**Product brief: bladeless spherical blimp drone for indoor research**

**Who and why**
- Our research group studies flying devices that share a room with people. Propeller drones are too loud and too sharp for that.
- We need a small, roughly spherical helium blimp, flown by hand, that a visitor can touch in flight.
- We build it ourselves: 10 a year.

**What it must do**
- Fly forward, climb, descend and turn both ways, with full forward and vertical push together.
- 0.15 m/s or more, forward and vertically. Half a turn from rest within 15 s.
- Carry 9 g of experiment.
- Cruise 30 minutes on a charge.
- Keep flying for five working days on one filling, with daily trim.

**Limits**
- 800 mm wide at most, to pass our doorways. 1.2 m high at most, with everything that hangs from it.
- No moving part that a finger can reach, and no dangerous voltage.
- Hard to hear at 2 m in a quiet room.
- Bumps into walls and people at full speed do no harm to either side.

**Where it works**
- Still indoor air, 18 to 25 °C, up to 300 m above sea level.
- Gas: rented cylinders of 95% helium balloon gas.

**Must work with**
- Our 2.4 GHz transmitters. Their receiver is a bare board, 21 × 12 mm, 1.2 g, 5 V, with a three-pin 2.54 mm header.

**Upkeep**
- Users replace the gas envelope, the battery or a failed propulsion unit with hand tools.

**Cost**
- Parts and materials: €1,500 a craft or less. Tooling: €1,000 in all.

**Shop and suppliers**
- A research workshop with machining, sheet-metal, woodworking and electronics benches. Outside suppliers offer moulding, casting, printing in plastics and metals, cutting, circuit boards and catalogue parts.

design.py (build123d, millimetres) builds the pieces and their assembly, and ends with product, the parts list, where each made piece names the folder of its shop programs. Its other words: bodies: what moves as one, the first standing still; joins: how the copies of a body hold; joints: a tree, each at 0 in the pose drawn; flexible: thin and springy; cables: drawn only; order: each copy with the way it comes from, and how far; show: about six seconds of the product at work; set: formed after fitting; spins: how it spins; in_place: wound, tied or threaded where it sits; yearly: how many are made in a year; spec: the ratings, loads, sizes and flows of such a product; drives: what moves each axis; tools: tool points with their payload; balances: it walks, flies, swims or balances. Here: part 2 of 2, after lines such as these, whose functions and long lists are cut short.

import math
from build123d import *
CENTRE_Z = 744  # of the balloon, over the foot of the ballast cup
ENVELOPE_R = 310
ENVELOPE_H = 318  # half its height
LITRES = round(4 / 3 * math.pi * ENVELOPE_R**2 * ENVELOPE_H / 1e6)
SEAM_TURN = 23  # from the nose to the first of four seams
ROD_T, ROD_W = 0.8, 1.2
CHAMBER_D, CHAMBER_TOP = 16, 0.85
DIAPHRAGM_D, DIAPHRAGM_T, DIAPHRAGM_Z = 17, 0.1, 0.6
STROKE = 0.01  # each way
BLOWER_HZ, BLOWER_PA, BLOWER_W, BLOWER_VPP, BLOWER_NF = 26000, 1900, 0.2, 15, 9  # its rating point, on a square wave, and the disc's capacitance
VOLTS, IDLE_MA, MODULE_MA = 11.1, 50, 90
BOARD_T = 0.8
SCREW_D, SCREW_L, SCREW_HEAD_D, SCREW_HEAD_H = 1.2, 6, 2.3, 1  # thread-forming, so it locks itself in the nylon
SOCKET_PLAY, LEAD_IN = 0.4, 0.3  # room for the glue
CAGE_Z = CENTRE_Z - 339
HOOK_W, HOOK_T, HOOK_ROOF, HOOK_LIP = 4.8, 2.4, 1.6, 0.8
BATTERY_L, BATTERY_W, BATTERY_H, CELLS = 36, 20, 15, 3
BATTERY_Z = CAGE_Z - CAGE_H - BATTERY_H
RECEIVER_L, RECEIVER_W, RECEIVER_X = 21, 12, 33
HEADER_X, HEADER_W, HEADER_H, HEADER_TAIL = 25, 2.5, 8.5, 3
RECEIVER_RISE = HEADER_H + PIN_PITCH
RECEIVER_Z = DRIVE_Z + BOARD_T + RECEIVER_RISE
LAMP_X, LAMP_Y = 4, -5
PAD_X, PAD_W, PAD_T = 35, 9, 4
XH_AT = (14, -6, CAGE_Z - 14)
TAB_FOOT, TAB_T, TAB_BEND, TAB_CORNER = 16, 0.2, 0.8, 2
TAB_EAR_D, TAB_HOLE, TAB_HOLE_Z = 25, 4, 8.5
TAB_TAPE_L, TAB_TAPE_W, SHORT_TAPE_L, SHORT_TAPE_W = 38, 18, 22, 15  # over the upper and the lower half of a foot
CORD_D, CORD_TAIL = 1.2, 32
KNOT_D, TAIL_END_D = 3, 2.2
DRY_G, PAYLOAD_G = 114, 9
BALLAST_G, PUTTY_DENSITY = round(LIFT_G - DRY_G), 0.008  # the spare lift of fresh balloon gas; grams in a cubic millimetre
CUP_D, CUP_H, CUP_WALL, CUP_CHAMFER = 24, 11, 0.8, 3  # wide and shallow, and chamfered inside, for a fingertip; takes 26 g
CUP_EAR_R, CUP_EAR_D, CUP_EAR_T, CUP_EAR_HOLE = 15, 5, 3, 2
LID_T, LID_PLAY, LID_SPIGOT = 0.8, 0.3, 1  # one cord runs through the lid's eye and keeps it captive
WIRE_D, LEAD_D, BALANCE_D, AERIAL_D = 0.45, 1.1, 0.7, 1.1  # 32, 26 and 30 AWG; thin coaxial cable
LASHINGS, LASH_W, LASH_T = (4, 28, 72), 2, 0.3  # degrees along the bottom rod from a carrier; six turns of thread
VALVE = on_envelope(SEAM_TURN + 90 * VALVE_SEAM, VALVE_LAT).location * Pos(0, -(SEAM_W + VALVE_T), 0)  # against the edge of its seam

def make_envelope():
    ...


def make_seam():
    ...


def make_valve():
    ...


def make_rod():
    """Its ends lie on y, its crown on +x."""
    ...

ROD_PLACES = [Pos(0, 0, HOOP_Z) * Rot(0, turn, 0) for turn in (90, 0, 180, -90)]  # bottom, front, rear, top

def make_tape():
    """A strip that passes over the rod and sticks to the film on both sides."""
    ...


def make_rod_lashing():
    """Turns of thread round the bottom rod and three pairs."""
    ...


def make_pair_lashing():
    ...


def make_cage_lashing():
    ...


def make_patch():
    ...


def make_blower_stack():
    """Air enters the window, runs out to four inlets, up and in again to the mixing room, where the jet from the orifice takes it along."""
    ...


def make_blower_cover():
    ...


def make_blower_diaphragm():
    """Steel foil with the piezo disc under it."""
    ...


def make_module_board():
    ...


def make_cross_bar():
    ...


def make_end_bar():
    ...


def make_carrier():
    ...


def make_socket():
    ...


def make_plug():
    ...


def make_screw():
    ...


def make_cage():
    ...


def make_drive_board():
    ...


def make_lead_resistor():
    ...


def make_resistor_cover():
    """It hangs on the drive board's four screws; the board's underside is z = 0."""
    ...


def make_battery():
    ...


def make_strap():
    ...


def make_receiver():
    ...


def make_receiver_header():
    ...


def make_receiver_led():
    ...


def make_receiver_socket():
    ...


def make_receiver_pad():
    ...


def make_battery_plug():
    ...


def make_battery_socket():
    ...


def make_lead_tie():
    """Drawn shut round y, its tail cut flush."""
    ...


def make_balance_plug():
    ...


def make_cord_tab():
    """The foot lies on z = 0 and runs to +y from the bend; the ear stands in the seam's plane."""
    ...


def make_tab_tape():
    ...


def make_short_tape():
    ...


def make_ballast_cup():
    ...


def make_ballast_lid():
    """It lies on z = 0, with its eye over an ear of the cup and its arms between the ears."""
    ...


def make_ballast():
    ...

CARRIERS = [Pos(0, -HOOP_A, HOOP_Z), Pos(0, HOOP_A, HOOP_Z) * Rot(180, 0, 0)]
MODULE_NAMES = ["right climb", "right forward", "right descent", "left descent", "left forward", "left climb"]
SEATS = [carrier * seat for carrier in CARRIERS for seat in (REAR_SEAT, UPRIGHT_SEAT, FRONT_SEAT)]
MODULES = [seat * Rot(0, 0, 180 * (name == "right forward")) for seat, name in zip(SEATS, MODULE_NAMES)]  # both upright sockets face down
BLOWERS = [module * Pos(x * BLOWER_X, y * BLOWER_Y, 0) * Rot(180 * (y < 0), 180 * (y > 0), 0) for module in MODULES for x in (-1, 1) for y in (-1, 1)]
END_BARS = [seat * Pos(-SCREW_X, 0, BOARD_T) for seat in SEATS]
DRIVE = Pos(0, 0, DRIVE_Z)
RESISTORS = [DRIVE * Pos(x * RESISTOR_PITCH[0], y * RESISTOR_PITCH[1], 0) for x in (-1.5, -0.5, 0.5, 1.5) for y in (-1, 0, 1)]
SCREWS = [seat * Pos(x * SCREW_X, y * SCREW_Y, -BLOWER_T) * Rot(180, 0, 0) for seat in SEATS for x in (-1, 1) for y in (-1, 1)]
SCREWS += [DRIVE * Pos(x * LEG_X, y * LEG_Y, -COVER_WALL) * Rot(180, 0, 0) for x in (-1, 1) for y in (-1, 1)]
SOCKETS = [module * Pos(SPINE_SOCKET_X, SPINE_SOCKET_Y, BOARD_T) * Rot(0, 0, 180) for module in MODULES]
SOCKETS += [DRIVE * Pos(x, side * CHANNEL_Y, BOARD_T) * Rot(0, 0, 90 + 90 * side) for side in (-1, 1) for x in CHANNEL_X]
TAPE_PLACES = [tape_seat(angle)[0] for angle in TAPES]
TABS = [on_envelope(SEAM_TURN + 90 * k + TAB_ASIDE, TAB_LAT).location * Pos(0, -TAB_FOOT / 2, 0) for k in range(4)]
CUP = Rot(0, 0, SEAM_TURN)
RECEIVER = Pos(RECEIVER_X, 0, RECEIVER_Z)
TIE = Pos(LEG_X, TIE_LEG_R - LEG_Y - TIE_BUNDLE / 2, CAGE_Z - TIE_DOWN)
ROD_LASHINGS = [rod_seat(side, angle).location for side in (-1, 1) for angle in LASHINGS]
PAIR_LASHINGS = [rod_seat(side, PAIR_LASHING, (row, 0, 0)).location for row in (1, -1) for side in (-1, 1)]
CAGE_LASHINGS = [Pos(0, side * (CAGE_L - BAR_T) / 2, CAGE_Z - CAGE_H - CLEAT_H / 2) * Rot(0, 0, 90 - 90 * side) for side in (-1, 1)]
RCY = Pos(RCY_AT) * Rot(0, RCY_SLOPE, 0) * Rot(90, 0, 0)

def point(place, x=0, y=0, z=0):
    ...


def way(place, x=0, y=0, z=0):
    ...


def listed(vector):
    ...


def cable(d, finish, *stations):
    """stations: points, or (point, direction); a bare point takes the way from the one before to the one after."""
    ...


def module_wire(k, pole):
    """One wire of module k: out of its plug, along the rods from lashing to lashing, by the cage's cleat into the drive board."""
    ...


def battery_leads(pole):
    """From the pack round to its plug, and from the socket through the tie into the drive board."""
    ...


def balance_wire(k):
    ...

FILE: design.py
def aerials():
    """One arches back through the cage, the other trails aft."""
    z = RECEIVER_Z + BOARD_T + AERIAL_D / 2
    nose = RECEIVER_X + RECEIVER_L / 2
    return [cable(AERIAL_D, "#d8d8d8 plastic", ((nose - 1, 3.5, z), (1, 0, 0.2)), ((nose + 4.5, 3.5, z + 9), (0, 0, 1)), ((37, 3.5, z + 26), (-1, 0, 0.6)),
                  ((13, 3.5, z + 33), (-1, 0, 0.2)), ((-22, 0, z + 42), (-1, -0.2, 0)), ((-39, -6, z + 28), (-0.4, -0.2, -1))),
            cable(AERIAL_D, "#d8d8d8 plastic", ((RECEIVER_X - 4, -4, z), (-1, -0.8, 0)), ((13, -23.5, z + 1), (-1, -0.4, 0.05)),
                  ((-14, -24, z + 5), (-1, 0.1, 0.25)), ((-48, -22, z + 13), (-1, 0, 0.1)))]


def cord(k):
    """From a stopper knot under an ear of the cup, round through the tab's hole and back to a second knot, with a loose tail that is knotted against fraying."""
    ear = point(CUP * Rot(0, 0, 90 * k), CUP_EAR_R, 0, CUP_H + LID_T)
    hole, across = point(TABS[k], 0, -TAB_BEND - TAB_T / 2, TAB_HOLE_Z), way(TABS[k], y=1)
    down, out, up = (ear - hole).normalized(), way(TABS[k], z=1), Vector(0, 0, 1)
    knot, stopper, tail = hole + down * 13, ear - up * (LID_T + CUP_EAR_T), hole - up * CORD_TAIL + out * 8
    return [cable(CORD_D, "white cotton", (stopper - up * 2 * KNOT_D, up), (ear, up), (ear - down * 20 + up, -down), (knot + down * 6, -down),
                  (hole + down * 4 - across * 4, -down), (hole, across), (hole + down * 4 + across * 4, down), (knot + across + out / 2, down + out * 0.2),
                  (tail, -up)),
            cable(TAIL_END_D, "white cotton", (tail, -up), (tail - up * TAIL_END_D, -up)),
            cable(KNOT_D, "white cotton", (stopper - up * KNOT_D, up), (stopper, up)),
            cable(KNOT_D, "white cotton", (knot - down * KNOT_D / 2, down), (knot + down * KNOT_D / 2, down))]


if __name__ == "__main__":
    seam, rod, tape, patch, carrier, cord_tab = make_seam(), make_rod(), make_tape(), make_patch(), make_carrier(), make_cord_tab()
    cover, stack, diaphragm = make_blower_cover(), make_blower_stack(), make_blower_diaphragm()
    module_board, end_bar, screw, socket, plug = make_module_board(), make_end_bar(), make_screw(), make_socket(), make_plug()
    cross, long_tape, short_tape, resistor = make_cross_bar(), make_tab_tape(), make_short_tape(), make_lead_resistor()
    rod_lashing, pair_lashing, cage_lashing = make_rod_lashing(), make_pair_lashing(), make_cage_lashing()
    assembly = Compound(children=[
        Pos(0, 0, CENTRE_Z) * make_envelope(),  # Envelope-1
        *[Location((0, 0, CENTRE_Z), (0, 0, SEAM_TURN + 90 * k)) * seam for k in range(4)],  # Seam
        VALVE * make_valve(),  # Fill valve-1
        *[place * rod for place in ROD_PLACES],  # Rod
        *[place * tape for place in TAPE_PLACES],  # Tape
        *[place * patch for place in CARRIERS],  # Patch
        *[place * carrier for place in CARRIERS],  # Carrier
        *[place * module_board for place in MODULES],  # Module board
        *[place * cover for place in BLOWERS],  # Blower cover
        *[place * stack for place in BLOWERS],  # Blower stack
        *[place * diaphragm for place in BLOWERS],  # Blower diaphragm
        *[place * cross for place in MODULES],  # Cross bar
        *[place * end_bar for place in END_BARS],  # End bar
        *[place * screw for place in SCREWS],  # Screw
        *[place * socket for place in SOCKETS],  # Socket
        *[place * plug for place in SOCKETS],  # Plug
        Pos(0, 0, CAGE_Z) * make_cage(),  # Cage-1
        DRIVE * make_drive_board(),  # Drive board-1
        *[place * resistor for place in RESISTORS],  # Lead resistor
        DRIVE * make_resistor_cover(),  # Resistor cover-1
        DRIVE * Pos(HEADER_X, 0, BOARD_T) * make_receiver_socket(),  # Receiver socket-1
        Pos(PAD_X - PAD_T / 2, 0, RECEIVER_Z - RECEIVER_RISE / 2) * Rot(0, 90, 0) * make_receiver_pad(),  # Receiver pad-1
        RECEIVER * make_receiver(),  # Receiver-1
        Pos(HEADER_X, 0, RECEIVER_Z) * make_receiver_header(),  # Receiver header-1
        RECEIVER * Pos(LAMP_X, LAMP_Y, BOARD_T) * make_receiver_led(),  # Receiver LED-1
        Pos(0, 0, BATTERY_Z) * make_battery(),  # Battery-1
        Pos(0, 0, BATTERY_Z) * make_strap(),  # Battery strap-1
        RCY * make_battery_plug(),  # Battery plug-1
        RCY * make_battery_socket(),  # Battery socket-1
        TIE * Rot(-90, 0, 0) * make_lead_tie(),  # Lead tie-1
        *[place * rod_lashing for place in ROD_LASHINGS],  # Rod lashing
        *[place * pair_lashing for place in PAIR_LASHINGS],  # Pair lashing
        *[place * cage_lashing for place in CAGE_LASHINGS],  # Cage lashing
        Pos(XH_AT) * make_balance_plug(),  # Balance plug-1
        *[place * cord_tab for place in TABS],  # Cord tab
        *[place * long_tape for place in TABS],  # Tab tape
        *[place * short_tape for place in TABS],  # Short tape
        CUP * make_ballast_cup(),  # Ballast cup-1
        CUP * Pos(0, 0, CUP_WALL) * make_ballast(),  # Ballast-1
        CUP * Pos(0, 0, CUP_H) * make_ballast_lid(),  # Ballast lid-1
    ])


def put(copies, direction, travel=20):
    return {"put": copies, "from": listed(direction), "travel": travel}


def module_steps(k):
    """A sorted set of four blowers drops onto the cross bar's pegs and is screwed, staked and only then soldered; a spare end bar stands in for the carrier meanwhile."""
    back, face, blowers = way(SEATS[k], z=1), way(SEATS[k], z=-1), range(4 * k + 1, 4 * k + 5)
    steps = [{"put": [f"Module board-{k + 1}"]}, put([f"Socket-{k + 1}"], back), put([f"Cross bar-{k + 1}"], back)]
    steps += [put([f"Blower {part}-{n}" for part in ("cover", "stack", "diaphragm")], face) for n in blowers]
    steps += [put([f"End bar-{k + 1}"], back), put([f"Screw-{n}" for n in blowers[:2]], face), put([f"Plug-{k + 1}"], way(SOCKETS[k], y=-1), 8)]
    return [{"group": MODULE_NAMES[k], "steps": steps}, put([f"@{MODULE_NAMES[k]}"], way(SEATS[k], x=-1) if k % 3 == 1 else face, 50), put([f"Screw-{n}" for n in blowers[2:]], face)]


def blowing(*modules, seconds, **motion):
    beat = lambda lift: {name: lift for name in modules}
    return [{"move": beat(lift) | {key: value[k] for key, value in motion.items()}, "seconds": seconds / 3, "steady": True} for k, lift in enumerate((STROKE, -STROKE, 0))]


BALLOON = f"foil balloon, {2 * ENVELOPE_R} x {2 * ENVELOPE_H} filled, {LITRES} litres at least, 27 g, metallised nylon and PE, with self-sealing valve"
MICROBLOWER = f"Murata MZB1001T02 piezoelectric microblower, 26 kHz, 20 x 20 x 1.85, {BLOWER_W} W at {BLOWER_VPP} V peak to peak"
THREAD = f"waxed nylon lacing thread, {LASH_T} mm"
RADIO = "2.4 GHz frequency-hopping receiver, serial output, 5 V 30 mA, with pin header and two aerials"
PISTON_N = round(BLOWER_PA * math.pi * (CHAMBER_D / 2000) ** 2, 2)  # the blower's rated pressure on its diaphragm

product = {
    "name": "Bladeless blimp drone",
    "yearly": 10,
    "pieces": {
        "Carrier": {"folder": "carrier", "material": "PA12", "finish": "white plastic"},
        "Cross bar": {"folder": "cross_bar", "material": "PA12", "finish": "white plastic", "set": True},
        "End bar": {"folder": "end_bar", "material": "PA12", "finish": "white plastic"},
        "Cage": {"folder": "cage", "material": "PA12", "finish": "white plastic"},
        "Ballast cup": {"folder": "ballast_cup", "material": "PA12", "finish": "white plastic"},
        "Ballast lid": {"folder": "ballast_lid", "material": "PA12", "finish": "white plastic"},
        "Cord tab": {"folder": "cord_tab", "material": "PET", "finish": "clear"},
        "Receiver pad": {"folder": "receiver_pad", "material": "foam", "finish": "white foam"},
        "Module board": {"folder": "module_board", "material": "FR4", "finish": "#d5d9c4 plastic"},
        "Drive board": {"folder": "drive_board", "material": "FR4", "finish": "green plastic"},
        "Resistor cover": {"folder": "resistor_cover", "material": "PA12", "finish": "white plastic"},
        "Lead resistor": {"bought": "chip resistor, size 2512, 13 ohm, 2 W", "material": "ceramic", "finish": "black plastic", "grams": 0.04},
        "Envelope": {"bought": BALLOON, "material": "metallised nylon film", "finish": "chrome", "grams": 26.1, "flexible": True},
        "Seam": {"bought": BALLOON, "material": "metallised nylon film", "finish": "chrome", "grams": 0.15, "flexible": True},
        "Fill valve": {"bought": BALLOON, "material": "PE film", "finish": "grey plastic", "grams": 0.3, "flexible": True},
        "Rod": {"bought": "pultruded carbon strip 0.8 x 1.2 x 1000", "material": "carbon fibre", "finish": "black plastic", "grams": 1.33, "flexible": True},
        "Tape": {"bought": "clear adhesive tape, 8 wide", "material": "PET", "finish": "clear", "grams": 0.02, "flexible": True},
        "Tab tape": {"bought": f"clear adhesive tape, {TAB_TAPE_W} wide", "material": "PET", "finish": "clear", "grams": 0.04, "flexible": True},
        "Short tape": {"bought": f"clear adhesive tape, {SHORT_TAPE_W} wide", "material": "PET", "finish": "clear", "grams": 0.02, "flexible": True},
        "Rod lashing": {"bought": THREAD, "material": "twine", "finish": "black fabric", "grams": 0.005},
        "Pair lashing": {"bought": THREAD, "material": "twine", "finish": "black fabric", "grams": 0.005},
        "Cage lashing": {"bought": THREAD, "material": "twine", "finish": "black fabric", "grams": 0.005},
        "Patch": {"bought": "self-adhesive hook-and-loop square 8 x 8, low profile", "material": "fabric", "finish": "white fabric", "grams": 0.03},
        "Blower cover": {"bought": MICROBLOWER, "material": "LCP", "finish": "black plastic", "grams": 0.25},
        "Blower stack": {"bought": MICROBLOWER, "material": "stainless steel 304", "finish": "stainless steel", "grams": 0.7},
        "Blower diaphragm": {"bought": MICROBLOWER, "material": "PZT on stainless steel", "finish": "#d9d2b0 plastic", "grams": 0.36},
        "Screw": {"bought": f"TAPPING {SCREW_D}x{SCREW_L}"},
        "Socket": {"bought": "JST SM02B-SRSS-TB socket, 2 ways, 50 V 1 A", "material": "PA6", "finish": "#e8e2d0 plastic", "grams": 0.05},
        "Plug": {"bought": "JST SHR-02V-S plug with SSH-003T-P0.2-H crimp contacts, 2 ways, 50 V 1 A", "material": "PBT", "finish": "white plastic", "grams": 0.03},
        "Receiver socket": {"bought": "pin header, female 1x3, 2.54 mm pitch, 8.5 mm high", "material": "PBT", "finish": "black plastic", "grams": 0.13},
        "Receiver": {"bought": RADIO, "material": "FR4", "finish": "#2f5a36 plastic", "grams": 1.0},
        "Receiver header": {"bought": RADIO, "material": "PBT", "finish": "black plastic", "grams": 0.18},
        "Receiver LED": {"bought": RADIO, "material": "epoxy", "finish": "#30ff60 plastic", "grams": 0.02},
        "Battery": {"bought": "lithium polymer battery 3S 11.1 V 180 mAh with leads", "material": "pouch cells", "finish": "#a8982f plastic", "grams": 18.3},
        "Battery plug": {"bought": "JST RCY plug, 2 ways, 3 A", "material": "PA6", "finish": "red plastic", "grams": 0.3},
        "Battery socket": {"bought": "JST RCY socket, 2 ways, 3 A", "material": "PA6", "finish": "red plastic", "grams": 0.35},
        "Lead tie": {"bought": "cable tie 2.5 x 100, nylon, 80 N", "material": "PA66", "finish": "white plastic", "grams": 0.15, "flexible": True},
        "Balance plug": {"bought": "JST XHP-4 balance plug", "material": "PA6", "finish": "#e8e2d0 plastic", "grams": 0.3},
        "Battery strap": {"bought": "hook-and-loop strap 8 x 100", "material": "fabric", "finish": "black fabric", "grams": 0.3},
        "Ballast": {"bought": "tungsten trim putty, lead-free, 8 g/cm3", "material": "tungsten putty", "finish": "dark grey paint", "grams": BALLAST_G},
    },
    "bodies": {"craft": ["Envelope-1"], **{name: [f"Blower diaphragm-{4 * k + n}" for n in (1, 2, 3, 4)] for k, name in enumerate(MODULE_NAMES)}},
    "joints": [{"name": name, "type": "slide", "on": "craft", "moves": name, "at": listed(point(place, z=DIAPHRAGM_Z)), "axis": listed(way(place, z=1)), "range": [-STROKE, STROKE]}
               for name, place in zip(MODULE_NAMES, BLOWERS[::4])],
    "drives": [{"joint": name, "by": [f"Blower stack-{4 * k + 1}", f"Blower diaphragm-{4 * k + 1}"], "rated": 4 * PISTON_N, "peak": 4 * PISTON_N, "speed": 4 * STROKE * BLOWER_HZ, "brake": False}
               for k, name in enumerate(MODULE_NAMES)],
    "joins": [
        # The frame's glue is cyanoacrylate gel: acetone frees a broken rod, and harms neither the nylon nor the other rods
        *[[f"Rod-{rod}", f"Carrier-{side}", "glue"] for rod in (1, 2, 3, 4) for side in (1, 2)],
        ["Cage-1", "Rod-1", "glue"],
        *[[f"Tape-{n}", other, "glue"] for n in (1, 2) for other in ("Envelope-1", "Rod-4")],
        *[[f"Patch-{n}", other, "glue"] for n in (1, 2) for other in ("Envelope-1", f"Carrier-{n}")],
        *[[f"Cord tab-{n}", "Envelope-1", "glue"] for n in (1, 2, 3, 4)],
        *[[f"{name}-{n}", other, "glue"] for name in ("Tab tape", "Short tape") for n in (1, 2, 3, 4) for other in ("Envelope-1", f"Cord tab-{n}")],
        *[[f"Cross bar-{n // 4 + 1}", f"Blower cover-{n + 1}", "stake"] for n in range(len(BLOWERS))],
        *[[f"Blower stack-{n + 1}", f"Module board-{n // 4 + 1}", "solder"] for n in range(len(BLOWERS))],
        *[[f"Socket-{n}", f"Module board-{n}" if n <= 6 else "Drive board-1", "solder"] for n in range(1, 13)],
        *[[f"Lead resistor-{n + 1}", "Drive board-1", "solder"] for n in range(len(RESISTORS))],
        ["Receiver socket-1", "Drive board-1", "solder"], ["Receiver header-1", "Receiver-1", "solder"], ["Receiver LED-1", "Receiver-1", "solder"],
        *[[f"Plug-{n}", f"Socket-{n}", "press"] for n in range(1, 13)],
        ["Receiver header-1", "Receiver socket-1", "press"], ["Battery plug-1", "Battery socket-1", "press"],
        ["Receiver pad-1", "Drive board-1", "glue"],  # the receiver only lies on it
        ["Lead tie-1", "Cage-1", "tie"], *[[f"Cage lashing-{n}", "Cage-1", "tie"] for n in (1, 2)],
        *[[f"Rod lashing-{n + 1}", "Rod-1", "tie"] for n in range(len(ROD_LASHINGS))],
        *[[f"Pair lashing-{n + 1}", f"Rod-{2 + n // 2}", "tie"] for n in range(len(PAIR_LASHINGS))],
        ["Battery strap-1", "Battery-1", "tie"], ["Battery strap-1", "Cage-1", "tie"],
        ["Ballast-1", "Ballast cup-1", "rests"], ["Ballast lid-1", "Ballast cup-1", "snap"],
    ],
    # Rail VM: 11.1 V from the 3S pack, through the RCY plug (the isolator), two 26 AWG leads, a 0.75 A resettable fuse and a cut-off that opens under 9.7 V;
    #   50 mA idle, 230 mA with two modules (37 minutes on 80% of the pack), 410 mA with four.
    # Rail 5 V: linear regulator on the drive board, 50 mA, for the receiver, through its pin header, and for the 3.3 V rail.
    # Rail 3.3 V: a second linear regulator, 20 mA, for the controller, its quartz clock and the current amplifier.
    # Each module (four blowers in parallel, 1 W, 90 mA, surges under 0.5 A) has its own timer and frequency, H-bridge, 13 ohm 2 W resistor in each lead, and pair of
    #   32 AWG wires; the bridges draw from VM through one measuring shunt and a 0.35 A resettable fuse for each chip, which carries 180 mA at most:
    #   right climb U3 J2, right forward U4 J3, right descent U3 J4, left descent U5 J5, left forward U4 J6, left climb U5 J7.
    # The bridges swing 22.2 V peak to peak. Behind the resistors, and with a rest at zero that grows with the pack's voltage, the discs see under 20 V peak to peak
    #   at resonance, even on a full pack, and keep the stroke of their 15 V rating: 0.8 litres a minute or more, which is 0.4 mN from each nozzle.
    # There are no brakes, encoders, sensors or stop button: the controller puts all bridges to sleep when the radio fails or the pack falls under 10.2 V.
    # The balance lead (four wires) serves the charger only.
    "cables": [*[module_wire(k, pole) for k in range(6) for pole in (-1, 1)], *battery_leads(1), *battery_leads(-1), *[balance_wire(k) for k in range(CELLS + 1)], *aerials(), *[part for k in range(4) for part in cord(k)]],
    "order": [
        # The bare frame is glued first, square on a marked board, before any module goes on
        {"put": ["Rod-1"]}, put(["Carrier-1", "Carrier-2"], (0, 0, 1), 40), put(["Rod-2"], (1, 0, 0), 60), put(["Rod-3"], (-1, 0, 0), 60),
        *[put([f"Patch-{side + 1}"], way(carrier, y=1)) for side, carrier in enumerate(CARRIERS)],
        {"group": "gondola", "steps": [
            {"put": ["Cage-1"]},
            {"group": "electronics", "steps": [
                {"put": ["Drive board-1"]},
                put([f"Lead resistor-{n + 1}" for n in range(len(RESISTORS))], (0, 0, -1)),
                put([*[f"Socket-{n}" for n in range(7, 13)], "Receiver socket-1", "Receiver pad-1"], (0, 0, 1)),
                put(["Receiver-1", "Receiver header-1", "Receiver LED-1"], (0, 0, 1))]},
            put(["@electronics"], (0, 0, -1), 30),
            put(["Resistor cover-1"], (0, 0, -1)),
            put([f"Screw-{n}" for n in range(25, 29)], (0, 0, -1))]},
        # The cage's hooks go to each side of a paint mark on the middle of the bottom rod
        {"put": ["@gondola"], "path": [[0, 0, HOOK_LIP + ROD_T / 2 + LEAD_IN / 3], [-60, 0, 0]]},
        # The blowers are bought as they come, 260 for ten craft, and sorted first. Each is laid on two spring probes that hang on one channel of a spare drive board,
        # which runs it at its rated stroke for 10 seconds, sweeps it and reports its resonance. The lot is ranked and dealt into runs of four that lie within SET_HZ.
        # Sets need not match each other. Each finished module blows onto a milligram balance, and must give 0.16 g; the stronger of a pair is trimmed to the weaker.
        *[step for k in (1, 0, 2, 4, 3, 5) for step in module_steps(k)],
        put(["Envelope-1", "Fill valve-1", *[f"Seam-{n}" for n in (1, 2, 3, 4)]], (0, 0, 1), 2 * ENVELOPE_H),
        put(["Rod-4"], (0, 0, 1), 2 * ENVELOPE_H),
        *[put([f"{name}-{n}"], way(place, z=1)) for name, places in (("Tape", TAPE_PLACES), ("Cord tab", TABS), ("Tab tape", TABS), ("Short tape", TABS)) for n, place in enumerate(places, 1)],
        put(["Plug-7", "Plug-8", "Plug-9"], (0, -1, 0)), put(["Plug-10", "Plug-11", "Plug-12"], (0, 1, 0)),
        {"put": [f"Pair lashing-{n + 1}" for n in range(len(PAIR_LASHINGS))], "in_place": "tied"},
        {"put": [f"Rod lashing-{n + 1}" for n in range(len(ROD_LASHINGS))], "in_place": "tied"}, {"put": ["Cage lashing-1", "Cage lashing-2"], "in_place": "tied"},
        put(["Battery-1"], (-1, 0, 0), 60), {"put": ["Battery strap-1"], "in_place": "wound"},
        put(["Balance plug-1"], (1, 0, 0), 40), put(["Battery socket-1"], (0, -1, 0)), {"put": ["Lead tie-1"], "in_place": "tied"}, put(["Battery plug-1"], way(RCY, -1)),
        # The putty is pressed in and the lid snapped on; then the cords are threaded through the ears, one of them through the lid's eye too, and knotted
        put(["Ballast cup-1"], (0, 0, -1)), put(["Ballast-1"], (0, 0, 1), 2 * CUP_H), put(["Ballast lid-1"], (0, 0, 1)),
    ],
    "tools": [{"on": "Ballast cup-1", "at": [0, 0, CUP_H / 2], "payload_kg": PAYLOAD_G / 1000}],  # a payload takes the place of as much putty
    "balances": True,
    "spins": {"axis": [0, 0, 1], "at": [0, 0, CENTRE_Z]},
    "show": [{"light": True, "seconds": 0.2},
             *blowing("right climb", "left climb", seconds=0.6),
             *blowing("right forward", "left forward", seconds=0.6),
             *blowing("right forward", seconds=2.1, spin=(56, 112, 168)),
             *blowing("left forward", seconds=2.1, spin=(112, 56, 0)),
             *blowing("right descent", "left descent", seconds=0.6)],
    "spec": {"grams": 109.3 + BALLAST_G, "volts": VOLTS, "watts": round(VOLTS * (IDLE_MA + 2 * MODULE_MA) / 1000, 1), "run_hours": 0.5},
}
